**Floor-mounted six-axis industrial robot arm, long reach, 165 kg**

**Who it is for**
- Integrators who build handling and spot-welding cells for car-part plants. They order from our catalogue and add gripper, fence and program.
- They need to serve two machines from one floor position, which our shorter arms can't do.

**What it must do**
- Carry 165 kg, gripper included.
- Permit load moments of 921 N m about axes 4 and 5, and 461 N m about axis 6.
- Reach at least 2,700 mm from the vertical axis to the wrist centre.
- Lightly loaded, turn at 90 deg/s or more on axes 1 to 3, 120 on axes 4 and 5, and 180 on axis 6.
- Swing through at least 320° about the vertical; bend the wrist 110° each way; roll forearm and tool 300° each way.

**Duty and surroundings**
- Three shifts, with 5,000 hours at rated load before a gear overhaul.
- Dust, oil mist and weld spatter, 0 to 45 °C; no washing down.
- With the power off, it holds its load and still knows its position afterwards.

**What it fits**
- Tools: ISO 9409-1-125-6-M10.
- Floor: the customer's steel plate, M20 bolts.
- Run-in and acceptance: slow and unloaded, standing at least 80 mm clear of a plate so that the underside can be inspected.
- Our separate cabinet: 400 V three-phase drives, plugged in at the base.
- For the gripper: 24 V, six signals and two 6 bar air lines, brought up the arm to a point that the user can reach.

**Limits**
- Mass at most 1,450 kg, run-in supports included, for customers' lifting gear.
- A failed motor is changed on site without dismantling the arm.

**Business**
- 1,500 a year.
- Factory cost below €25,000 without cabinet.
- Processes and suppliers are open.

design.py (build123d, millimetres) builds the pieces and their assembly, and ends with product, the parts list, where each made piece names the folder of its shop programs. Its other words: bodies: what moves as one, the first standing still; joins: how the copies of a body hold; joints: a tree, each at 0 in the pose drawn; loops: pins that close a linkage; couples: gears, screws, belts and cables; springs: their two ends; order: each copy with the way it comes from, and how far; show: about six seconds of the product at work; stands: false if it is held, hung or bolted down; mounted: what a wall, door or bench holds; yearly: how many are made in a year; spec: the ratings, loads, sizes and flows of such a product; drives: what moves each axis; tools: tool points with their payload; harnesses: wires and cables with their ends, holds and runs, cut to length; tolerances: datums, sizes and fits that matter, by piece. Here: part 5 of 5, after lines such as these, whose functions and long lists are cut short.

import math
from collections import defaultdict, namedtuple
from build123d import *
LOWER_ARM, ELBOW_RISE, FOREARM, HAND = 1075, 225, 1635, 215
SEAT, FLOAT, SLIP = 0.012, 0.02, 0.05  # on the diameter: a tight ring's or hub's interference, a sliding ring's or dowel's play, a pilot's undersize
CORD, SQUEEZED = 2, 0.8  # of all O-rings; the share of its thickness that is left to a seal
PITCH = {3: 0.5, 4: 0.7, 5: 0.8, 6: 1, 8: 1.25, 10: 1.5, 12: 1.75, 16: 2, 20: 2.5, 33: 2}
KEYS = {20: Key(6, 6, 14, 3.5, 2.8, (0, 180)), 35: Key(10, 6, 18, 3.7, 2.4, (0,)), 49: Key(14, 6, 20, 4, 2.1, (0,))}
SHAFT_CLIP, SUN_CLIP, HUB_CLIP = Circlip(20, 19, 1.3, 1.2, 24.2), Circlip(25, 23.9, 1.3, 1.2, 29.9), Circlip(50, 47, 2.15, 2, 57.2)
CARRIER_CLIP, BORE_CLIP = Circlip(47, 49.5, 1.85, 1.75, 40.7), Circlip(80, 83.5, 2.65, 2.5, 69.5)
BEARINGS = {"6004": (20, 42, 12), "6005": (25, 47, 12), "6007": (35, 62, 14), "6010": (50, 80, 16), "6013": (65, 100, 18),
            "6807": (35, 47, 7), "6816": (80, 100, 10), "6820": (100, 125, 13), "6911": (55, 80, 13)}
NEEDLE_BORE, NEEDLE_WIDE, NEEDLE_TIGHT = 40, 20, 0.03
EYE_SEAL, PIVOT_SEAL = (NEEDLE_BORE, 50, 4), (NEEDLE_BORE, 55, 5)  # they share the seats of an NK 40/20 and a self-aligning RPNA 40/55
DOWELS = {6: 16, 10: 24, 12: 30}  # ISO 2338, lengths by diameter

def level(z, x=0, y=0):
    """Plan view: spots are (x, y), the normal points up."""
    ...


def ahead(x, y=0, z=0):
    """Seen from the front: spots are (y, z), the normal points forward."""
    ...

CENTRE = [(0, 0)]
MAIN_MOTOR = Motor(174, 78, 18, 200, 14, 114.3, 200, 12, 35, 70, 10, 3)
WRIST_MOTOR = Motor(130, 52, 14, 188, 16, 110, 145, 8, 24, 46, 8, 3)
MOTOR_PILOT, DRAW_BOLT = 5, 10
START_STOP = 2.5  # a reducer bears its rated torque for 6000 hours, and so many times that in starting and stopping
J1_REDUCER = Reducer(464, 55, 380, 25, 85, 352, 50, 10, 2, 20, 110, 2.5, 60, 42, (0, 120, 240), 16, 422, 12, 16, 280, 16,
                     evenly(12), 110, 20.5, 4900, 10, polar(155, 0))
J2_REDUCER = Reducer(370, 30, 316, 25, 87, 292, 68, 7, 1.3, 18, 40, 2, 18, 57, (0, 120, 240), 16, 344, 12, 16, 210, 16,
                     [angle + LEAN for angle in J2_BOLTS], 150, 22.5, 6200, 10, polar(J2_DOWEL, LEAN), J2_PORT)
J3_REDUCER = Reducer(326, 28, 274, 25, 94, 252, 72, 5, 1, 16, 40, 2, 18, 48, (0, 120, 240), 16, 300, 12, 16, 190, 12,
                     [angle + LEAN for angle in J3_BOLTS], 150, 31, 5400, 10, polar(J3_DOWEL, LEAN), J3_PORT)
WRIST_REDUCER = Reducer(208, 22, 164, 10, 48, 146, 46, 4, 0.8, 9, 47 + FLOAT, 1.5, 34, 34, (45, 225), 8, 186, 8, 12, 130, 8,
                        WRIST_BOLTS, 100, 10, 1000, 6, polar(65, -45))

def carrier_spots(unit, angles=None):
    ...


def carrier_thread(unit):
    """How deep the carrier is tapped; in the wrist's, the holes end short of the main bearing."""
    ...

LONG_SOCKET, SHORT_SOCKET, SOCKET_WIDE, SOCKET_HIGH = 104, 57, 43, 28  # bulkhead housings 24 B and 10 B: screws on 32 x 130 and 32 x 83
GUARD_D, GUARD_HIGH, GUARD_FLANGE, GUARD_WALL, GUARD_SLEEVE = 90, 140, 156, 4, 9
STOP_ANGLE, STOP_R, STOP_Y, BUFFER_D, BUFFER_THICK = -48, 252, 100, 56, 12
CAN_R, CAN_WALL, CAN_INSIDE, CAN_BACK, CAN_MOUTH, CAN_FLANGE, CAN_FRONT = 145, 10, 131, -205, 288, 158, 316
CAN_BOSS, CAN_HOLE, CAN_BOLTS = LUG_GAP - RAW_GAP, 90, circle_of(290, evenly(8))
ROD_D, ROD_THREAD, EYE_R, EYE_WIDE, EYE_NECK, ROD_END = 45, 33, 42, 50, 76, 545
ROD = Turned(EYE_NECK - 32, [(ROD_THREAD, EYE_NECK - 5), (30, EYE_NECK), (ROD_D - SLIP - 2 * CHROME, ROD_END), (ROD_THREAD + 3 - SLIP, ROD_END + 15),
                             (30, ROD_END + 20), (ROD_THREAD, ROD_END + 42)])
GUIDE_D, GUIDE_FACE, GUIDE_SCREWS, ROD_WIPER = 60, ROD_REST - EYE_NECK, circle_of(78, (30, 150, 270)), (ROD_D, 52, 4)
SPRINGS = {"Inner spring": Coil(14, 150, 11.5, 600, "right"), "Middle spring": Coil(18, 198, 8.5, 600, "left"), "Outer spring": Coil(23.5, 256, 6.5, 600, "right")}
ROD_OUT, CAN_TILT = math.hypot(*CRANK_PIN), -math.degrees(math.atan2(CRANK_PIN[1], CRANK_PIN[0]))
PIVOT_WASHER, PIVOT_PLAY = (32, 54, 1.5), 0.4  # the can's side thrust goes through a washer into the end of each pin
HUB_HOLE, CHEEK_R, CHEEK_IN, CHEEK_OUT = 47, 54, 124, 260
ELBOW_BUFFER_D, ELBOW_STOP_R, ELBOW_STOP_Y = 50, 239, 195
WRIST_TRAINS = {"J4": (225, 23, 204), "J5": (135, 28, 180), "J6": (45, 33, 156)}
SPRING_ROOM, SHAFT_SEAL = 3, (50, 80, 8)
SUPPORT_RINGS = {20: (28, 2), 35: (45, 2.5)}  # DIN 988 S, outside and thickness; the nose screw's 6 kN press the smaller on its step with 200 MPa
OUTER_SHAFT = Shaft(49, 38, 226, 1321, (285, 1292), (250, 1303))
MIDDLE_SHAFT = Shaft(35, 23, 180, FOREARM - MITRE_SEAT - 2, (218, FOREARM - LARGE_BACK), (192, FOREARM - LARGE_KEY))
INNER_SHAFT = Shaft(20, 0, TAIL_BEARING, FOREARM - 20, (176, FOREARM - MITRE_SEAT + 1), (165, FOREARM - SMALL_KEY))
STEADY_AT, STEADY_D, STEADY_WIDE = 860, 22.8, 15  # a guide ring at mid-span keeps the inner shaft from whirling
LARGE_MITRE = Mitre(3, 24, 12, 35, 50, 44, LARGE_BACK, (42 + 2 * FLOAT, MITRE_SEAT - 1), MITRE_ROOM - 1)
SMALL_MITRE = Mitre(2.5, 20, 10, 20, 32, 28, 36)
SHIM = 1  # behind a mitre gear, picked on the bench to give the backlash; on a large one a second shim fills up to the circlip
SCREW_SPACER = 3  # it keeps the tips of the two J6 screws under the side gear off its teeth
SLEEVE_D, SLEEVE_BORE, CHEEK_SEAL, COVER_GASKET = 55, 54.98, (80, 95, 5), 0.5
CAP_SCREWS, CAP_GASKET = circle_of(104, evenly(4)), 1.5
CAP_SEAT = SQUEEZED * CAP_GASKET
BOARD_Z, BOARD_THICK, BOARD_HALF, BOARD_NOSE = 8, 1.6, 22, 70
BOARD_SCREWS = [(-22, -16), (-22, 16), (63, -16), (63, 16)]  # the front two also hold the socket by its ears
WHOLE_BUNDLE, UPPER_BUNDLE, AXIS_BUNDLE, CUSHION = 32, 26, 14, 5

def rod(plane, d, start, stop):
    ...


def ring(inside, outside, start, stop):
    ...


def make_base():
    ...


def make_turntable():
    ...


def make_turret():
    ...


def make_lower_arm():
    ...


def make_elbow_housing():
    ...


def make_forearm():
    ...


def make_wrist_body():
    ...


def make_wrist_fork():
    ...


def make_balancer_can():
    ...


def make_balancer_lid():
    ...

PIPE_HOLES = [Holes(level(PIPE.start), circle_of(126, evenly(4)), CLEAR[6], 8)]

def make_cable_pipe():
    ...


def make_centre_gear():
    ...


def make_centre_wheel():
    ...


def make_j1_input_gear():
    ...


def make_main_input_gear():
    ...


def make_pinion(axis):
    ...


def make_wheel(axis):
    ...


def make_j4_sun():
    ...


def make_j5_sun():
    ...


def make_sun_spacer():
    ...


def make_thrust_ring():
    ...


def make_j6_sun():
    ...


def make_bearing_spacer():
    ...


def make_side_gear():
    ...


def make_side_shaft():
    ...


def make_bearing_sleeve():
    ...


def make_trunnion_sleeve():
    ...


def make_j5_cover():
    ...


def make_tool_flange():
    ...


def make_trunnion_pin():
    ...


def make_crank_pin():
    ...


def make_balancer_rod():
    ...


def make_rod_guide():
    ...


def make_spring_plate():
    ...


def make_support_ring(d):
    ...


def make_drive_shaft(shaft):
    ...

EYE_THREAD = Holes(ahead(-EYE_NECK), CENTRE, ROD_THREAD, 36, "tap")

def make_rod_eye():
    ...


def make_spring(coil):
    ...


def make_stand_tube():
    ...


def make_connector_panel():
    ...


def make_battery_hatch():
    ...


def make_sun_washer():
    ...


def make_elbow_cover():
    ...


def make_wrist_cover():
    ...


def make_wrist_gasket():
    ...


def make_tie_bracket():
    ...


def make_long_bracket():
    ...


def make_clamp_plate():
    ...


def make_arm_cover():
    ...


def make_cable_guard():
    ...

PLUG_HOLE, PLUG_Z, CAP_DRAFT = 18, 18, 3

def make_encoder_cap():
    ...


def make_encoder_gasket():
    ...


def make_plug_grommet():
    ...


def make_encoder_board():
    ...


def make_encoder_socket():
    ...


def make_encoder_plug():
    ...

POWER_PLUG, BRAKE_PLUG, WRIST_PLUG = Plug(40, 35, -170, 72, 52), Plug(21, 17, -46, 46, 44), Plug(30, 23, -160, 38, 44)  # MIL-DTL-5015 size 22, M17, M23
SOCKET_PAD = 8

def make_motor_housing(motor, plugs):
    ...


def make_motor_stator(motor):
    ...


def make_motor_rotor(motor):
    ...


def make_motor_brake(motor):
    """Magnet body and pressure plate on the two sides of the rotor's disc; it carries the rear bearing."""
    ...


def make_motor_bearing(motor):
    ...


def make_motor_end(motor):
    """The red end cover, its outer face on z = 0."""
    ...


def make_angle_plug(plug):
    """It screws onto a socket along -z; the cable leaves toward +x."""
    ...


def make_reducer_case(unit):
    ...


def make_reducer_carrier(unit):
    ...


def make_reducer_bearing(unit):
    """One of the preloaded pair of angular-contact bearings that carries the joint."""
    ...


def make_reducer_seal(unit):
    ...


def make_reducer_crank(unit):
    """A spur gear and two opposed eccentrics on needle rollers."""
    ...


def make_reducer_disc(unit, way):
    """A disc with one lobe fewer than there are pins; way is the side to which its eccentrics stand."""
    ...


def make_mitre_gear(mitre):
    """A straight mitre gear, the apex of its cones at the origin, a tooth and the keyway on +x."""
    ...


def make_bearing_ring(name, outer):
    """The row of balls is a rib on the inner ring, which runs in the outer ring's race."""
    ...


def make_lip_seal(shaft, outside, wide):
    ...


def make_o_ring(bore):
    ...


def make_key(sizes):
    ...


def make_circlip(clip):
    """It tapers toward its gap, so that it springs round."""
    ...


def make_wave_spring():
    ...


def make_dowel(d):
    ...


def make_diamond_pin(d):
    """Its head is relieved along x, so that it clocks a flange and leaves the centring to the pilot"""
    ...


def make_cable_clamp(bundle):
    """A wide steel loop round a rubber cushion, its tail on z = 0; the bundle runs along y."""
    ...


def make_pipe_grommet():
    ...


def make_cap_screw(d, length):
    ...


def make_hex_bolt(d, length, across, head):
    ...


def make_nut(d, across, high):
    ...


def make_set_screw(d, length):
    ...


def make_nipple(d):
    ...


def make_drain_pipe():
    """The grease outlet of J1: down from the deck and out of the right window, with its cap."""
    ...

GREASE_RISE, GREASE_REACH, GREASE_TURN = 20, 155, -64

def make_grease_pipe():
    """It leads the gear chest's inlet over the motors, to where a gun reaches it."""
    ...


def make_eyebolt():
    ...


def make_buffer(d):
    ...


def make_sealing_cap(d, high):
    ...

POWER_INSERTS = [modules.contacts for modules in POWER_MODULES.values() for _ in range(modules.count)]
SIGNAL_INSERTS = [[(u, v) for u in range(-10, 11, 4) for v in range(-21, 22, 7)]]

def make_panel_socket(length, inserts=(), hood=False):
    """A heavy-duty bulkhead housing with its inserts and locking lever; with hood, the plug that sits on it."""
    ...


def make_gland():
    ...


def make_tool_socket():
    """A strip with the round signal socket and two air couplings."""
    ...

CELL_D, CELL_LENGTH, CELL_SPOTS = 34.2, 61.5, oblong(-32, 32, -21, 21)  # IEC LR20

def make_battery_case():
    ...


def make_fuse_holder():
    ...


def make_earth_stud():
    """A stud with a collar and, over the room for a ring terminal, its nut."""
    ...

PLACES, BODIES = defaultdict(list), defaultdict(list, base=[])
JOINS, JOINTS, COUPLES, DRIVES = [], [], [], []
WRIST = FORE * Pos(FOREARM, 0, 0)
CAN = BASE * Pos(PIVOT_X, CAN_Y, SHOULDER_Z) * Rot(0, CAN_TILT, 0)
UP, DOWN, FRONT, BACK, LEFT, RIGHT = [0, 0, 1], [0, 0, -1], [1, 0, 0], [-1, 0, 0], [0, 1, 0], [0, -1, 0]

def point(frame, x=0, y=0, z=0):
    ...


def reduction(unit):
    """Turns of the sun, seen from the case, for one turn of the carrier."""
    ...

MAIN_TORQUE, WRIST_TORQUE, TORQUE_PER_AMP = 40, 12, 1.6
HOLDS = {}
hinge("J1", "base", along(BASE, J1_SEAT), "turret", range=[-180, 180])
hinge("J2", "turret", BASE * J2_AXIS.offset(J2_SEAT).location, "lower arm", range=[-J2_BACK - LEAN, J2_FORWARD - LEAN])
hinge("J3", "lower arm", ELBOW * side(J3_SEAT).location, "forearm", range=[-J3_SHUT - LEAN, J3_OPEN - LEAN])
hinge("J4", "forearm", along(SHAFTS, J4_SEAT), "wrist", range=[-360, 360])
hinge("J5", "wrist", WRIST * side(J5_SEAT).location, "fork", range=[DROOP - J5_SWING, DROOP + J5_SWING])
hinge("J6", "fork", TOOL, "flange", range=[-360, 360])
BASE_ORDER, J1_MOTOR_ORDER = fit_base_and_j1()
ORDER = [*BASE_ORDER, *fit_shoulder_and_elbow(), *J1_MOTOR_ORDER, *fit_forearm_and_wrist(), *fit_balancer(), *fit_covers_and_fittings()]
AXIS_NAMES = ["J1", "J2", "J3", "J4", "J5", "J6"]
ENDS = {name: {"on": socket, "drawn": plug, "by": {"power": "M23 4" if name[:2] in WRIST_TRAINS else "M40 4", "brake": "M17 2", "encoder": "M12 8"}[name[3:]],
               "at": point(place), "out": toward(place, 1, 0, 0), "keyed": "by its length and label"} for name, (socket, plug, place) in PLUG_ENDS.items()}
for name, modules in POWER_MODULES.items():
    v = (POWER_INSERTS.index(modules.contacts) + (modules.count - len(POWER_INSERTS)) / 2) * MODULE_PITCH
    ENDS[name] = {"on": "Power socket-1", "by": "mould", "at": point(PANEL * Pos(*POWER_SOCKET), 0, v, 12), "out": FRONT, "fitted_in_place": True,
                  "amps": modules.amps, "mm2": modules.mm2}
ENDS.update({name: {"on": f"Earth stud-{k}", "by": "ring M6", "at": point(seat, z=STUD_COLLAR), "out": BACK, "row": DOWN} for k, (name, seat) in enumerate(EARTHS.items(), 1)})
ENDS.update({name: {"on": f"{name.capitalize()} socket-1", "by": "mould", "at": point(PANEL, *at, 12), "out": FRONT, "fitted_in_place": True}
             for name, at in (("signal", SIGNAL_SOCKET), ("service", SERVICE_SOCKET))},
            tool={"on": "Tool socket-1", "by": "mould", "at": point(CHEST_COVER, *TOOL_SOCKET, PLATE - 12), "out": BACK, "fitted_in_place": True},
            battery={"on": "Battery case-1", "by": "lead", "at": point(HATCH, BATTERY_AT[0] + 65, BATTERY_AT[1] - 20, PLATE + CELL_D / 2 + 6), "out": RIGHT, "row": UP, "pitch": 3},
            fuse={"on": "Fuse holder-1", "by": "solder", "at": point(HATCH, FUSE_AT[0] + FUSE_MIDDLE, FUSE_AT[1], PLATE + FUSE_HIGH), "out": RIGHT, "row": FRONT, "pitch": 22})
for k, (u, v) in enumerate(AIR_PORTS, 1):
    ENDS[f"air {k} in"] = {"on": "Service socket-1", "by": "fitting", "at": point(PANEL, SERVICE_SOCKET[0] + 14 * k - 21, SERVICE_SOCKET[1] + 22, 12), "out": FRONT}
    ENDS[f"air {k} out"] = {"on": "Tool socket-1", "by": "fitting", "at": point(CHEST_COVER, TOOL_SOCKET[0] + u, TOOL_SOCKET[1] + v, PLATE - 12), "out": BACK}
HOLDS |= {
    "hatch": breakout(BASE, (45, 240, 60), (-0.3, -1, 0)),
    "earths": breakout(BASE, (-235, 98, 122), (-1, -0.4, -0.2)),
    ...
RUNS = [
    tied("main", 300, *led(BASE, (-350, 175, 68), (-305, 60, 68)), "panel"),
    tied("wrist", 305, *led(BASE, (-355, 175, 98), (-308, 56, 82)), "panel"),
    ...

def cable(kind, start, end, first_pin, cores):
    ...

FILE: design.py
def motor_wires(n, axis):
    """Three phases, for the current of the motor's full standstill torque, and earth."""
    modules, size, torque, first = ("wrist", "1.5 mm2", WRIST_TORQUE, 4 * (n - 3)) if axis in WRIST_TRAINS else ("main", "AWG8", MAIN_TORQUE, 3 * n)
    phases = [[f"{axis} {phase}", f"{modules}.{first + k}", f"{axis} power.{k}", f"{size} PTFE flex 600 V {colour}", torque / TORQUE_PER_AMP]
              for k, (phase, colour) in enumerate(zip("UVW", ("brown", "black", "grey")), 1)]
    return [*phases, ["PE", f"wrist.{first + 4}" if axis in WRIST_TRAINS else f"{axis} earth.1", f"{axis} power.4", f"{size} PTFE flex 600 V green-yellow"]]


def axis_cables(n, axis):
    feedback = [("+5V", "red", 0.1), ("GND", "black", 0.1), (f"{axis} A", "white", 0.03), (f"{axis} B", "blue", 0.03), ("BAT", "pink", 0.01), ("GND", "grey", 0.01)]
    return [cable("2x0.5", "brakes", f"{axis} brake", 2 * n, [(f"{axis} BK+", "brown", 0.5), (f"{axis} BK-", "blue", 0.5)]),
            cable("3x2x0.14 screened", "signal", f"{axis} encoder", 6 * n, feedback)]


TOOL_CORES = [("+24V", "red", 1), ("0V", "blue", 1), *((f"IO{k}", colour, 0.2) for k, colour in enumerate(("white", "brown", "green", "yellow", "grey", "pink"), 1))]
HARNESSES = [{"name": "Arm", "after": "Clamp plate-2", "ends": ENDS, "holds": HOLDS, "runs": RUNS,
              "wires": [["CELLS", "battery.1", "fuse.1", "AWG22 red", 0.1], ["BAT", "fuse.2", "signal.41", "AWG22 red", 0.1], ["GND", "battery.2", "signal.42", "AWG22 black", 0.1],
                        ["PE", "main.10", "socket earth.1", "AWG8 PTFE flex 600 V green-yellow"], *(one for n, axis in enumerate(AXIS_NAMES) for one in motor_wires(n, axis))],
              "cables": [*(one for n, axis in enumerate(AXIS_NAMES) for one in axis_cables(n, axis)), cable("8x0.25 screened PTFE", "service", "tool", 0, TOOL_CORES),
                         *({"kind": "PU hose 6x4", "d": 6, "from": f"air {k} in", "to": f"air {k} out"} for k in (1, 2))]}]


def copies(name, piece):
    return [place * piece for place in PLACES[name]]


if __name__ == "__main__":
    assembly = Compound(children=[
        *copies("Base", make_base()),  # Base
        *copies("Turntable", make_turntable()),  # Turntable
        *copies("J1 reducer case", make_reducer_case(J1_REDUCER)),  # J1 reducer case
        *copies("J1 reducer carrier", make_reducer_carrier(J1_REDUCER)),  # J1 reducer carrier
        *copies("J1 reducer seal", make_reducer_seal(J1_REDUCER)),  # J1 reducer seal
        *copies("J1 main bearing", make_reducer_bearing(J1_REDUCER)),  # J1 main bearing
        *copies("J1 reducer crank", make_reducer_crank(J1_REDUCER)),  # J1 reducer crank
        *copies("J1 reducer disc A", make_reducer_disc(J1_REDUCER, 1)),  # J1 reducer disc A
        *copies("J1 reducer disc B", make_reducer_disc(J1_REDUCER, -1)),  # J1 reducer disc B
        *copies("Cable pipe", make_cable_pipe()),  # Cable pipe
        *copies("Centre gear", make_centre_gear()),  # Centre gear
        *copies("Centre wheel", make_centre_wheel()),  # Centre wheel
        *copies("Pipe grommet", make_pipe_grommet()),  # Pipe grommet
        *copies("Main motor housing", make_motor_housing(MAIN_MOTOR, [POWER_PLUG, BRAKE_PLUG])),  # Main motor housing
        *copies("Main motor rotor", make_motor_rotor(MAIN_MOTOR)),  # Main motor rotor
        *copies("Main motor stator", make_motor_stator(MAIN_MOTOR)),  # Main motor stator
        *copies("Main motor brake", make_motor_brake(MAIN_MOTOR)),  # Main motor brake
        *copies("Main motor end", make_motor_end(MAIN_MOTOR)),  # Main motor end
        *copies("Main motor bearing", make_motor_bearing(MAIN_MOTOR)),  # Main motor bearing
        *copies("Main motor screw", make_cap_screw(4, 10)),  # Main motor screw
        *copies("Encoder board", make_encoder_board()),  # Encoder board
        *copies("Encoder socket", make_encoder_socket()),  # Encoder socket
        *copies("Encoder cap", make_encoder_cap()),  # Encoder cap
        *copies("Encoder gasket", make_encoder_gasket()),  # Encoder gasket
        *copies("Plug grommet", make_plug_grommet()),  # Plug grommet
        *copies("Brake plug", make_angle_plug(BRAKE_PLUG)),  # Brake plug
        *copies("Power plug", make_angle_plug(POWER_PLUG)),  # Power plug
        *copies("Encoder plug", make_encoder_plug()),  # Encoder plug
        *copies("J1 input gear", make_j1_input_gear()),  # J1 input gear
        *copies("Pipe seal", make_lip_seal(100, 125, 12)),  # Pipe seal
        *copies("Cable guard", make_cable_guard()),  # Cable guard
        *copies("Guard sleeve", ring(6.4, GUARD_SLEEVE, 0, GUARD_WALL)),  # Guard sleeve
        *copies("Long bracket", make_long_bracket()),  # Long bracket
        *copies("Large clamp", make_cable_clamp(WHOLE_BUNDLE)),  # Large clamp
        *copies("Small clamp", make_cable_clamp(UPPER_BUNDLE)),  # Small clamp
        *copies("Earth stud", make_earth_stud()),  # Earth stud
        *copies("Drain pipe", make_drain_pipe()),  # Drain pipe
        *copies("Stand tube", make_stand_tube()),  # Stand tube
        *copies("Anchor washer", ring(21, 37, 0, 3)),  # Anchor washer
        *copies("Anchor bolt", make_hex_bolt(20, 70, 30, 12.5)),  # Anchor bolt
        *copies("Anchor nut", make_nut(20, 30, 18)),  # Anchor nut
        *copies("Turret", make_turret()),  # Turret
        *copies("Lower arm", make_lower_arm()),  # Lower arm
        *copies("Elbow housing", make_elbow_housing()),  # Elbow housing
        *copies("J2 reducer case", make_reducer_case(J2_REDUCER)),  # J2 reducer case
        *copies("J2 reducer carrier", make_reducer_carrier(J2_REDUCER)),  # J2 reducer carrier
        *copies("J2 reducer seal", make_reducer_seal(J2_REDUCER)),  # J2 reducer seal
        *copies("J2 main bearing", make_reducer_bearing(J2_REDUCER)),  # J2 main bearing
        *copies("J2 reducer crank", make_reducer_crank(J2_REDUCER)),  # J2 reducer crank
        *copies("J2 reducer disc A", make_reducer_disc(J2_REDUCER, 1)),  # J2 reducer disc A
        *copies("J2 reducer disc B", make_reducer_disc(J2_REDUCER, -1)),  # J2 reducer disc B
        *copies("Main input gear", make_main_input_gear()),  # Main input gear
        *copies("J3 reducer case", make_reducer_case(J3_REDUCER)),  # J3 reducer case
        *copies("J3 reducer carrier", make_reducer_carrier(J3_REDUCER)),  # J3 reducer carrier
        *copies("J3 reducer seal", make_reducer_seal(J3_REDUCER)),  # J3 reducer seal
        *copies("J3 main bearing", make_reducer_bearing(J3_REDUCER)),  # J3 main bearing
        *copies("J3 reducer crank", make_reducer_crank(J3_REDUCER)),  # J3 reducer crank
        *copies("J3 reducer disc A", make_reducer_disc(J3_REDUCER, 1)),  # J3 reducer disc A
        *copies("J3 reducer disc B", make_reducer_disc(J3_REDUCER, -1)),  # J3 reducer disc B
        *copies("Hub cap", make_sealing_cap(HUB_HOLE, 10)),  # Hub cap
        *copies("Diamond pin 6", make_diamond_pin(6)),  # Diamond pin 6
        *copies("Diamond pin 10", make_diamond_pin(10)),  # Diamond pin 10
        *copies("Dowel 12", make_dowel(12)),  # Dowel 12
        *copies("Tie bracket", make_tie_bracket()),  # Tie bracket
        *copies("Buffer", make_buffer(BUFFER_D)),  # Buffer
        *copies("Elbow buffer", make_buffer(ELBOW_BUFFER_D)),  # Elbow buffer
        *copies("Forearm", make_forearm()),  # Forearm
        *copies("Wrist body", make_wrist_body()),  # Wrist body
        *copies("Wrist fork", make_wrist_fork()),  # Wrist fork
        *copies("Wrist reducer case", make_reducer_case(WRIST_REDUCER)),  # Wrist reducer case
        *copies("Wrist reducer carrier", make_reducer_carrier(WRIST_REDUCER)),  # Wrist reducer carrier
        *copies("Wrist reducer seal", make_reducer_seal(WRIST_REDUCER)),  # Wrist reducer seal
        *copies("Wrist main bearing", make_reducer_bearing(WRIST_REDUCER)),  # Wrist main bearing
        *copies("Wrist reducer crank", make_reducer_crank(WRIST_REDUCER)),  # Wrist reducer crank
        *copies("Wrist reducer disc A", make_reducer_disc(WRIST_REDUCER, 1)),  # Wrist reducer disc A
        *copies("Wrist reducer disc B", make_reducer_disc(WRIST_REDUCER, -1)),  # Wrist reducer disc B
        *copies("Outer shaft", make_drive_shaft(OUTER_SHAFT)),  # Outer shaft
        *copies("J4 wheel", make_wheel("J4")),  # J4 wheel
        *copies("Key 6", make_key(KEYS[INNER_SHAFT.d])),  # Key 6
        *copies("Key 10", make_key(KEYS[MIDDLE_SHAFT.d])),  # Key 10
        *copies("Key 14", make_key(KEYS[OUTER_SHAFT.d])),  # Key 14
        *copies("Shaft seal", make_lip_seal(*SHAFT_SEAL)),  # Shaft seal
        *copies("Wave spring", make_wave_spring()),  # Wave spring
        *copies("Wrist motor housing", make_motor_housing(WRIST_MOTOR, [WRIST_PLUG, BRAKE_PLUG])),  # Wrist motor housing
        *copies("Wrist motor rotor", make_motor_rotor(WRIST_MOTOR)),  # Wrist motor rotor
        *copies("Wrist motor stator", make_motor_stator(WRIST_MOTOR)),  # Wrist motor stator
        *copies("Wrist motor brake", make_motor_brake(WRIST_MOTOR)),  # Wrist motor brake
        *copies("Wrist motor end", make_motor_end(WRIST_MOTOR)),  # Wrist motor end
        *copies("Wrist motor bearing", make_motor_bearing(WRIST_MOTOR)),  # Wrist motor bearing
        *copies("Wrist plug", make_angle_plug(WRIST_PLUG)),  # Wrist plug
        *copies("J4 pinion", make_pinion("J4")),  # J4 pinion
        *copies("End washer", ring(10.5, 28, 0, 4)),  # End washer
        *copies("Middle shaft", make_drive_shaft(MIDDLE_SHAFT)),  # Middle shaft
        *copies("J5 wheel", make_wheel("J5")),  # J5 wheel
        *copies("J5 pinion", make_pinion("J5")),  # J5 pinion
        *copies("Inner shaft", make_drive_shaft(INNER_SHAFT)),  # Inner shaft
        *copies("J6 wheel", make_wheel("J6")),  # J6 wheel
        *copies("J6 pinion", make_pinion("J6")),  # J6 pinion
        *copies("J4 sun", make_j4_sun()),  # J4 sun
        *copies("Large mitre gear", make_mitre_gear(LARGE_MITRE)),  # Large mitre gear
        *copies("Small mitre gear", make_mitre_gear(SMALL_MITRE)),  # Small mitre gear
        *copies("Guide ring", ring(INNER_SHAFT.d + 0.1, STEADY_D, 0, STEADY_WIDE - 0.2)),  # Guide ring
        *copies("Shaft circlip", make_circlip(SHAFT_CLIP)),  # Shaft circlip
        *copies("Support ring 20", make_support_ring(INNER_SHAFT.d)),  # Support ring 20
        *copies("Support ring 35", make_support_ring(MIDDLE_SHAFT.d)),  # Support ring 35
        *copies("Hub circlip", make_circlip(HUB_CLIP)),  # Hub circlip
        *copies("Sun circlip", make_circlip(SUN_CLIP)),  # Sun circlip
        *copies("Carrier circlip", make_circlip(CARRIER_CLIP)),  # Carrier circlip
        *copies("Neck circlip", make_circlip(BORE_CLIP)),  # Neck circlip
        *copies("J5 sun", make_j5_sun()),  # J5 sun
        *copies("J6 sun", make_j6_sun()),  # J6 sun
        *copies("Bearing sleeve", make_bearing_sleeve()),  # Bearing sleeve
        *copies("Trunnion sleeve", make_trunnion_sleeve()),  # Trunnion sleeve
        *copies("Bearing spacer", make_bearing_spacer()),  # Bearing spacer
        *copies("Side shaft", make_side_shaft()),  # Side shaft
        *copies("Side gear", make_side_gear()),  # Side gear
        *copies("Mitre shim", ring(20.1, 28, 0, SHIM)),  # Mitre shim
        *copies("Nose washer", ring(6.6, 24, 0, 2)),  # Nose washer
        *copies("Hub shim", ring(50.1, 60, 0, SHIM)),  # Hub shim
        *copies("Screw spacer", ring(8.4, 14, 0, SCREW_SPACER)),  # Screw spacer
        *copies("Cheek seal", make_lip_seal(*CHEEK_SEAL)),  # Cheek seal
        *copies("Thrust ring", make_thrust_ring()),  # Thrust ring
        *copies("Sun spacer", make_sun_spacer()),  # Sun spacer
        *copies("Sun washer", make_sun_washer()),  # Sun washer
        *copies("J5 cover", make_j5_cover()),  # J5 cover
        *copies("Wrist gasket", make_wrist_gasket()),  # Wrist gasket
        *copies("Wrist cover", make_wrist_cover()),  # Wrist cover
        *copies("Wrist grease plug", make_set_screw(6, 6)),  # Wrist grease plug
        *copies("Tool flange", make_tool_flange()),  # Tool flange
        *copies("Balancer can", make_balancer_can()),  # Balancer can
        *copies("Balancer lid", make_balancer_lid()),  # Balancer lid
        *copies("Rod eye", make_rod_eye()),  # Rod eye
        *copies("Needle bearing", ring(NEEDLE_BORE + FLOAT, EYE_SEAL[1], 0, NEEDLE_WIDE)),  # Needle bearing
        *copies("Eye seal", make_lip_seal(*EYE_SEAL)),  # Eye seal
        *copies("Pivot bearing", ring(NEEDLE_BORE + FLOAT, PIVOT_SEAL[1], 0, NEEDLE_WIDE)),  # Pivot bearing
        *copies("Pivot seal", make_lip_seal(*PIVOT_SEAL)),  # Pivot seal
        *copies("Pivot washer", ring(*PIVOT_WASHER[:2], 0, PIVOT_WASHER[2])),  # Pivot washer
        *copies("Balancer rod", make_balancer_rod()),  # Balancer rod
        *copies("Spring plate", make_spring_plate()),  # Spring plate
        *copies("Rod nut", make_nut(ROD_THREAD, 50, 20)),  # Rod nut
        *copies("Inner spring", make_spring(SPRINGS["Inner spring"])),  # Inner spring
        *copies("Middle spring", make_spring(SPRINGS["Middle spring"])),  # Middle spring
        *copies("Outer spring", make_spring(SPRINGS["Outer spring"])),  # Outer spring
        *copies("Rod guide", make_rod_guide()),  # Rod guide
        *copies("Rod wiper", make_lip_seal(*ROD_WIPER)),  # Rod wiper
        *copies("Set screw", make_set_screw(6, 6)),  # Set screw
        *copies("Balancer cap", make_sealing_cap(CAN_HOLE, 10)),  # Balancer cap
        *copies("Trunnion pin", make_trunnion_pin()),  # Trunnion pin
        *copies("Nipple M6", make_nipple(6)),  # Nipple M6
        *copies("Crank pin", make_crank_pin()),  # Crank pin
        *copies("Grease plug", make_hex_bolt(12, 16, 18, 7.5)),  # Grease plug
        *copies("Nipple M12", make_nipple(12)),  # Nipple M12
        *copies("Nipple M10", make_nipple(10)),  # Nipple M10
        *copies("Grease pipe", make_grease_pipe()),  # Grease pipe
        *copies("Pipe nipple", make_nipple(10)),  # Pipe nipple
        *copies("Eyebolt", make_eyebolt()),  # Eyebolt
        *copies("Clamp plate", make_clamp_plate()),  # Clamp plate
        *copies("Connector panel", make_connector_panel()),  # Connector panel
        *copies("Power socket", make_panel_socket(LONG_SOCKET, POWER_INSERTS)),  # Power socket
        *copies("Signal socket", make_panel_socket(SHORT_SOCKET, SIGNAL_INSERTS)),  # Signal socket
        *copies("Service socket", make_panel_socket(SHORT_SOCKET, hood=True)),  # Service socket
        *copies("Service gland", make_gland()),  # Service gland
        *copies("Battery case", make_battery_case()),  # Battery case
        *copies("Cell", rod(Plane.XY, CELL_D, 0, CELL_LENGTH)),  # Cell
        *copies("Battery hatch", make_battery_hatch()),  # Battery hatch
        *copies("Fuse holder", make_fuse_holder()),  # Fuse holder
        *copies("Elbow cover", make_elbow_cover()),  # Elbow cover
        *copies("Tool socket", make_tool_socket()),  # Tool socket
        *copies("Arm cover", make_arm_cover()),  # Arm cover
        *copies("Bearing 6820 inner", make_bearing_ring("6820", outer=False)),  # Bearing 6820 inner
        *copies("Bearing 6820 outer", make_bearing_ring("6820", outer=True)),  # Bearing 6820 outer
        *copies("Bearing 6911 inner", make_bearing_ring("6911", outer=False)),  # Bearing 6911 inner
        *copies("Bearing 6911 outer", make_bearing_ring("6911", outer=True)),  # Bearing 6911 outer
        *copies("Bearing 6013 inner", make_bearing_ring("6013", outer=False)),  # Bearing 6013 inner
        *copies("Bearing 6013 outer", make_bearing_ring("6013", outer=True)),  # Bearing 6013 outer
        *copies("Bearing 6007 inner", make_bearing_ring("6007", outer=False)),  # Bearing 6007 inner
        *copies("Bearing 6007 outer", make_bearing_ring("6007", outer=True)),  # Bearing 6007 outer
        *copies("Bearing 6004 inner", make_bearing_ring("6004", outer=False)),  # Bearing 6004 inner
        *copies("Bearing 6004 outer", make_bearing_ring("6004", outer=True)),  # Bearing 6004 outer
        *copies("Bearing 6010 inner", make_bearing_ring("6010", outer=False)),  # Bearing 6010 inner
        *copies("Bearing 6010 outer", make_bearing_ring("6010", outer=True)),  # Bearing 6010 outer
        *copies("Bearing 6807 inner", make_bearing_ring("6807", outer=False)),  # Bearing 6807 inner
        *copies("Bearing 6807 outer", make_bearing_ring("6807", outer=True)),  # Bearing 6807 outer
        *copies("Bearing 6005 inner", make_bearing_ring("6005", outer=False)),  # Bearing 6005 inner
        *copies("Bearing 6005 outer", make_bearing_ring("6005", outer=True)),  # Bearing 6005 outer
        *copies("Bearing 6816 inner", make_bearing_ring("6816", outer=False)),  # Bearing 6816 inner
        *copies("Bearing 6816 outer", make_bearing_ring("6816", outer=True)),  # Bearing 6816 outer
        *copies("O-ring 10", make_o_ring(10)),  # O-ring 10
        *copies("O-ring 104", make_o_ring(104)),  # O-ring 104
        *copies("O-ring 114", make_o_ring(114)),  # O-ring 114
        *copies("O-ring 118", make_o_ring(118)),  # O-ring 118
        *copies("O-ring 154", make_o_ring(154)),  # O-ring 154
        *copies("O-ring 168", make_o_ring(168)),  # O-ring 168
        *copies("O-ring 190", make_o_ring(190)),  # O-ring 190
        *copies("O-ring 278", make_o_ring(278)),  # O-ring 278
        *copies("O-ring 320", make_o_ring(320)),  # O-ring 320
        *copies("O-ring 384", make_o_ring(384)),  # O-ring 384
        *copies("Screw M3x8", make_cap_screw(3, 8)),  # Screw M3x8
        *copies("Screw M3x10", make_cap_screw(3, 10)),  # Screw M3x10
        *copies("Screw M4x8", make_cap_screw(4, 8)),  # Screw M4x8
        *copies("Screw M4x10", make_cap_screw(4, 10)),  # Screw M4x10
        *copies("Screw M5x12", make_cap_screw(5, 12)),  # Screw M5x12
        *copies("Screw M6x10", make_cap_screw(6, 10)),  # Screw M6x10
        *copies("Screw M6x12", make_cap_screw(6, 12)),  # Screw M6x12
        *copies("Screw M6x16", make_cap_screw(6, 16)),  # Screw M6x16
        *copies("Screw M6x20", make_cap_screw(6, 20)),  # Screw M6x20
        *copies("Screw M6x30", make_cap_screw(6, 30)),  # Screw M6x30
        *copies("Screw M8x16", make_cap_screw(8, 16)),  # Screw M8x16
        *copies("Screw M8x20", make_cap_screw(8, 20)),  # Screw M8x20
        *copies("Screw M8x25", make_cap_screw(8, 25)),  # Screw M8x25
        *copies("Screw M8x35", make_cap_screw(8, 35)),  # Screw M8x35
        *copies("Screw M8x40", make_cap_screw(8, 40)),  # Screw M8x40
        *copies("Screw M10x20", make_cap_screw(10, 20)),  # Screw M10x20
        *copies("Screw M10x45", make_cap_screw(10, 45)),  # Screw M10x45
        *copies("Screw M10x70", make_cap_screw(10, 70)),  # Screw M10x70
        *copies("Screw M10x120", make_cap_screw(10, 120)),  # Screw M10x120
        *copies("Screw M12x35", make_cap_screw(12, 35)),  # Screw M12x35
        *copies("Screw M12x40", make_cap_screw(12, 40)),  # Screw M12x40
        *copies("Screw M12x45", make_cap_screw(12, 45)),  # Screw M12x45
        *copies("Screw M12x50", make_cap_screw(12, 50)),  # Screw M12x50
        *copies("Screw M12x60", make_cap_screw(12, 60)),  # Screw M12x60
        *copies("Screw M16x45", make_cap_screw(16, 45)),  # Screw M16x45
        *copies("Screw M16x50", make_cap_screw(16, 50)),  # Screw M16x50
    ])


# ================================================================ bill of pieces
YELLOW, GREY, BLACK, RED = "#e6cf0c paint", "#5f7684 paint", "#1c1e22 paint", "#b5212b"
IRON, GEAR_STEEL, ALLOY, C45, S235, DC01 = "ductile iron", "case-hardening steel 16MnCr5", "alloy steel 42CrMo4", "steel C45", "mild steel S235", "steel DC01"
PIECES = {}


def made(material, finish, *names, **more):
    PIECES.update({name: {"folder": name.lower().replace(" ", "_"), "material": material, "finish": finish, **more} for name in names})


def bought(name, what, finish="steel", material="steel", **more):
    PIECES[name] = {"bought": what, "finish": finish, "material": material, **more}


def threads(d, plane, spots, depth, male=False, pitch=None):
    return [{"male": male, "d": d, "pitch": pitch or PITCH[d], "from": point(plane.location, *spot), "to": point(plane.location, *spot, depth)} for spot in spots]


made(IRON, GREY, "Base")
made(IRON, YELLOW, "Turntable", "Turret", "Lower arm", "Elbow housing", "Forearm", "Wrist body", "Wrist fork", "Balancer can", "Balancer lid")
made(GEAR_STEEL, "steel", "Centre gear", "Centre wheel", "J1 input gear", "Main input gear", "Side gear",
     *(f"{axis} {kind}" for axis in WRIST_TRAINS for kind in ("pinion", "wheel", "sun")))
made(ALLOY, "steel", "Outer shaft", "Middle shaft", "Inner shaft", "Side shaft")
made(GEAR_STEEL, "blackened steel", "Trunnion pin", "Crank pin")
made(C45, "steel", "Bearing sleeve", "Trunnion sleeve", "Spring plate", "Sun spacer", "Bearing spacer", "Thrust ring", "Sun washer")
made(C45, "blackened steel", "Cable pipe", "Tool flange", "J5 cover")
made(ALLOY, "chrome", "Balancer rod", threads=threads(ROD_THREAD, level(ROD.start), CENTRE, 27, True) + threads(ROD_THREAD, level(ROD_END + 20), CENTRE, 22, True))
made(C45, YELLOW, "Rod eye", threads=threads(ROD_THREAD, EYE_THREAD.plane, CENTRE, EYE_THREAD.depth))
made("phosphor bronze", "bronze", "Rod guide")
made("spring steel", "blackened steel", *SPRINGS)  # the middle one is wound left-handed, so that the coils can't nest
made(S235, "#4a4640 paint", "Stand tube")
made(S235, "#46566a paint", "Connector panel")
made(S235, GREY, "Battery hatch")
made(S235, YELLOW, "Wrist cover", "Elbow cover", "Long bracket")
made("rubber NBR", "black rubber", "Wrist gasket", "Encoder gasket")
made(DC01, YELLOW, "Arm cover", "Tie bracket", "Clamp plate")
made("PBT-GF30", f"{RED} plastic", "Encoder cap")
made("PA6", "black plastic", "Cable guard")
made("FR4", "green plastic", "Encoder board")

for kind, motor, plugs, what, kg in (("Main", MAIN_MOTOR, [POWER_PLUG, BRAKE_PLUG],
                                      "AC servo motor 400 V 5.5 kW, 40 N m at standstill, 1.6 N m/A, 4000 rpm at most, with 90 V spring brake of 50 N m and sensor magnet", 25),
                                     ("Wrist", WRIST_MOTOR, [WRIST_PLUG, BRAKE_PLUG],
                                      "AC servo motor 400 V 2.5 kW, 12 N m at standstill, 1.6 N m/A, 4000 rpm at most, with 90 V spring brake of 15 N m and sensor magnet", 10)):
    sockets = [thread for plug in plugs for thread in threads(plug.thread, ahead(motor.square / 2 + SOCKET_PAD, 0, plug.z), CENTRE, 10, True, 1)]
    bought(f"{kind} motor housing", what, BLACK, "aluminium", grams=220 * kg, threads=sockets)
    bought(f"{kind} motor stator", what, "copper", "copper", grams=350 * kg)
    bought(f"{kind} motor rotor", what, grams=240 * kg, threads=threads(DRAW_BOLT, level(motor.reach), CENTRE, -22))
    bought(f"{kind} motor brake", what, "zinc steel", grams=130 * kg)
    bought(f"{kind} motor bearing", what, grams=10 * kg)
    bought(f"{kind} motor end", what, f"{RED} paint", "aluminium", grams=40 * kg,
           threads=threads(4, level(CAP_SEAT), CAP_SCREWS, -10) + threads(3, level(BOARD_Z), BOARD_SCREWS, -8))
bought("Main motor screw", PIECES["Main motor end"]["bought"], "zinc steel")
for kind, unit, kg in (("J1", J1_REDUCER, 91), ("J2", J2_REDUCER, 64), ("J3", J3_REDUCER, 50), ("Wrist", WRIST_REDUCER, 11)):
    what = f"cycloidal reducer {unit.flange_d} mm, ratio {reduction(unit):.0f}, rated {unit.rated} N m, {START_STOP * unit.rated:.0f} in starting, with main bearings and seal"
    tapped = threads(unit.carrier_screw, level(unit.output), carrier_spots(unit), -carrier_thread(unit))
    bought(f"{kind} reducer case", what, "blackened steel", grams=340 * kg)
    bought(f"{kind} reducer carrier", what, grams=380 * kg, threads=tapped + (threads(6, level(unit.output), PIPE_HOLES[0].spots, -14) if unit is J1_REDUCER else []))
    bought(f"{kind} main bearing", what, "chrome", grams=25 * kg)
    bought(f"{kind} reducer crank", what, "chrome")
    bought(f"{kind} reducer disc A", what, "zinc steel", grams=84 * kg)
    bought(f"{kind} reducer disc B", what, "zinc steel", grams=84 * kg)
    bought(f"{kind} reducer seal", what, "black rubber", "rubber NBR", grams=2 * kg)
for name in PLACES:
    if name.startswith("O-ring"):
        bought(name, f"ORING {name.split()[1]}x{CORD}", "black rubber", "rubber NBR")
for number, (bore, outside, wide) in BEARINGS.items():
    kind = "sealed" if number in ("6007", "6911") else "open"  # the grease of the gear rooms passes through the open ones
    for which in ("inner", "outer"):
        bought(f"Bearing {number} {which}", f"{kind} deep-groove ball bearing {number} C3, {bore} x {outside} x {wide}", "chrome")
for name, mitre in (("Large mitre gear", LARGE_MITRE), ("Small mitre gear", SMALL_MITRE)):
    bought(name, f"mitre bevel gear, hardened and ground, module {mitre.module}, {mitre.teeth} teeth, its bore {mitre.bore} and keyways finished to order"
                 + (f", as are its recess, its circlip groove and its tips, turned to {mitre.topped:g}" if mitre.topped else ""))
for name, plug, what in (("Power plug", POWER_PLUG, "4 poles of size 8, 46 A and 73 A peak,"), ("Brake plug", BRAKE_PLUG, "2 poles 5 A"),
                         ("Wrist plug", WRIST_PLUG, "4 poles 20 A")):
    bought(name, f"angled circular plug, keyed, {what} 630 V", "black plastic", "aluminium", threads=threads(plug.thread, level(0), CENTRE, 12, pitch=1))
for d in (6, 10, 12):
    bought(f"Nipple M{d}", f"grease nipple M{d}", "zinc steel", threads=threads(d, level(0), CENTRE, -6, True))
bought("Pipe nipple", "brass grease nipple M10", "brass", "brass", threads=threads(10, level(0), CENTRE, -6, True))
bought("Grease pipe", "grease extension pipe with swivel M10 elbow", "blackened steel",
       threads=threads(10, level(0), CENTRE, -9, True) + threads(10, ahead(GREASE_REACH, 0, GREASE_RISE), CENTRE, -8))
bought("Encoder socket", "M12 8-pole angled board socket, screened, with fixing ears", "black plastic", "PA6", grams=8,
       threads=threads(12, ahead(BOARD_NOSE, 0, PLUG_Z), CENTRE, -10, pitch=1))
bought("Encoder plug", "M12 8-pole plug, A-coded, screened", "black plastic", "PA6", grams=14, threads=threads(12, ahead(BOARD_NOSE, 0, PLUG_Z), CENTRE, -8, True, 1))
bought("Power socket", "heavy-duty modular socket, size 24, earthed frame with six modules: three of 3 poles 40 A 690 V, two of 8 poles 16 A 400 V, one of 12 poles 10 A 250 V",
       "zinc steel", "aluminium", grams=380)
bought("Signal socket", "heavy-duty socket, size 10, 42 poles, its battery poles bridged", "zinc steel", "aluminium", grams=260)
bought("Service socket", "heavy-duty modular socket, size 10, 8 poles and two air contacts, with hood and gland", "#8a98a0 paint", "aluminium", grams=450)
bought("Service gland", "heavy-duty modular socket, size 10, 8 poles and two air contacts, with hood and gland", "black plastic", "PA6", grams=20)
bought("Tool socket", "tool interface strip with capped 8-pole socket and two air couplings", "zinc steel", "aluminium", grams=190)
bought("Battery case", "battery holder, 4 D cells in series, 6 V, with leads", "black plastic", "PP", grams=70)
bought("Cell", "alkaline D cell LR20 1.5 V", "#2a4f8a paint", grams=140)
bought("Fuse holder", "chassis fuse holder with fuse 5 x 20, 0.5 A", "black plastic", "PA6", grams=6)
bought("Earth stud", "earthing stud M6 with collar and nut", "brass", "brass", threads=threads(6, level(0), CENTRE, -9, True))
bought("Plug grommet", "rubber grommet 15 x 18", "black rubber", "rubber NBR")
bought("Guard sleeve", "steel spacer sleeve 6.4 x 9 x 4", "zinc steel")
bought("Screw spacer", "hardened steel spacer 8.4 x 14 x 3", "blackened steel")
bought("Mitre shim", "shim washer DIN 988 20 x 28 x 1")
bought("Nose washer", "wide washer 6.6 x 24 x 2")
bought("Hub shim", "shim washer 50 x 60 x 1")
for size, (outside, thick) in SUPPORT_RINGS.items():
    bought(f"Support ring {size}", f"hardened support ring DIN 988 S {size} x {outside} x {thick}")
for name, clip in (("Shaft", SHAFT_CLIP), ("Sun", SUN_CLIP), ("Hub", HUB_CLIP), ("Carrier", CARRIER_CLIP), ("Neck", BORE_CLIP)):
    bought(f"{name} circlip", f"circlip DIN {471 if clip.groove < clip.d else 472} {clip.d} x {clip.thick}", "blackened steel", "spring steel", flexible=True)
bought("Wave spring", "wave spring washer for a 100 bearing, 300 N", "blackened steel", "spring steel", flexible=True)
bought("Guide ring", "PTFE guide strip 15 x 1.4, cut to its groove", "brown plastic", "PTFE", flexible=True)
for name, bundle, grams in (("Large clamp", WHOLE_BUNDLE, 140), ("Small clamp", UPPER_BUNDLE, 115)):
    bought(name, f"cable clamp for {bundle}, steel loop 40 wide with EPDM cushion", "zinc steel", grams=grams)
for name, sizes in (("Shaft seal", SHAFT_SEAL), ("Eye seal", EYE_SEAL), ("Pivot seal", PIVOT_SEAL), ("Cheek seal", CHEEK_SEAL)):
    bought(name, "radial shaft seal {} x {} x {}".format(*sizes), "black rubber", "rubber NBR")
bought("Pipe grommet", "rubber end bush for an 88 pipe", "black rubber", "rubber NBR")
bought("Rod wiper", "steel-cased wiper seal {} x {} x {}".format(*ROD_WIPER), "black rubber", "rubber NBR")
bought("Pipe seal", "radial shaft seal 100 x 125 x 12", "black rubber", "rubber NBR")
bought("Hub cap", "sealing end cap 47 x 10", "black rubber", "rubber NBR")
bought("Balancer cap", "sealing end cap 90 x 10", "black rubber", "rubber NBR")

for name, d in (("Buffer", BUFFER_D), ("Elbow buffer", ELBOW_BUFFER_D)):  # they carry a released arm; after a crash they are renewed
    bought(name, f"polyurethane buffer {d} x {BUFFER_THICK}, 95 Shore A, with M10 stud", "black rubber", "polyurethane rubber", threads=threads(10, level(0), CENTRE, -14, True))
bought("Needle bearing", "needle bearing NK 40/20", "chrome")
bought("Pivot bearing", "self-aligning needle bearing RPNA 40/55", "chrome")
bought("Pivot washer", "bronze thrust washer ISO 6525 32 x 54 x 1.5", "bronze", "bronze")
for sizes in KEYS.values():
    bought(f"Key {sizes.wide}", f"parallel key DIN 6885 B {sizes.wide} x {sizes.high} x {sizes.long}")
bought("End washer", "heavy washer DIN 6340 M10")
bought("Rod nut", "lock nut M33 x 2", "zinc steel", threads=threads(ROD_THREAD, level(0), CENTRE, 20))
bought("Drain pipe", "grease outlet pipe 12 x 2 with swivel M12 fitting and cap", "blackened steel", threads=threads(12, level(0), CENTRE, 11, True))
bought("Eyebolt", "eyebolt DIN 580 M10", YELLOW, threads=threads(10, level(0), CENTRE, -13, True))
# Plugs, nipples and the drain's fitting go in with thread sealant.
for name, what in (("Anchor bolt", "ISO4017 M20x70"), ("Anchor washer", "ISO7089 M20"), ("Anchor nut", "ISO4032 M20"), ("Grease plug", "ISO4017 M12x16"),
                   ("Dowel 12", f"ISO2338 12x{DOWELS[12]}"), *((f"Diamond pin {d}", f"dowel pin {d} s6 x {DOWELS[d]} with diamond head, hardened and ground") for d in (6, 10)),
                   ("Wrist grease plug", "ISO4026 M6x6"), ("Set screw", "ISO4026 M6x6"),
                   *((name, name.replace("Screw", "ISO4762")) for name in PLACES if name.startswith("Screw M"))):
    PIECES[name] = {"bought": what, "finish": "blackened steel"}

product = {
    "name": "Six-axis industrial robot arm",
    "yearly": 1500,
    "pieces": PIECES,
    "bodies": BODIES,
    "joins": JOINS,
    "joints": JOINTS,
    "loops": [{"between": ["rod", "lower arm"], "at": point(CAN, ROD_OUT), "axis": LEFT}],
    "couples": COUPLES,
    "springs": [{"copy": f"{spring}-1", "from": ["balancer", point(CAN, CAN_MOUTH)], "to": ["rod", point(CAN, ROD_OUT - ROD_END)]} for spring in SPRINGS],
    "drives": DRIVES,  # it works inside a fence, whose gate cuts them
    "tools": [{"on": "Tool flange-1", "at": point(WRIST, z=-HAND), "payload_kg": 165}],
    "harnesses": HARNESSES,
    "tolerances": {"together": [["Turntable", "Turret"]]},
    "order": ORDER,
    "show": [{"move": {"J1": -40, "J2": 68, "J3": 45, "J5": 23, "J6": 90}, "seconds": 1.5},
             {"move": {"J2": 35, "J3": 50, "J5": 10}, "seconds": 1},
             {"move": {"J1": 55, "J4": 90, "J5": 30, "J6": -90}, "seconds": 1.5},
             {"move": {"J2": 72, "J3": 68, "J4": 180, "J5": 150}, "seconds": 1.2},
             {"move": {"J1": 0, "J2": 0, "J3": 0, "J4": 0, "J5": 0, "J6": 0}, "seconds": 1.8}],
    "stands": False,
    "mounted": [f"Stand tube-{k}" for k in range(1, 5)],
    "spec": {"grams": 1180000,
             "mates": [["Tool flange-1", "PCD 125"]],
             "loads": [{"joint": joint, "newton_metres": moment} for joint, moment in (("J4", 921), ("J5", 921), ("J6", 461))]},
}
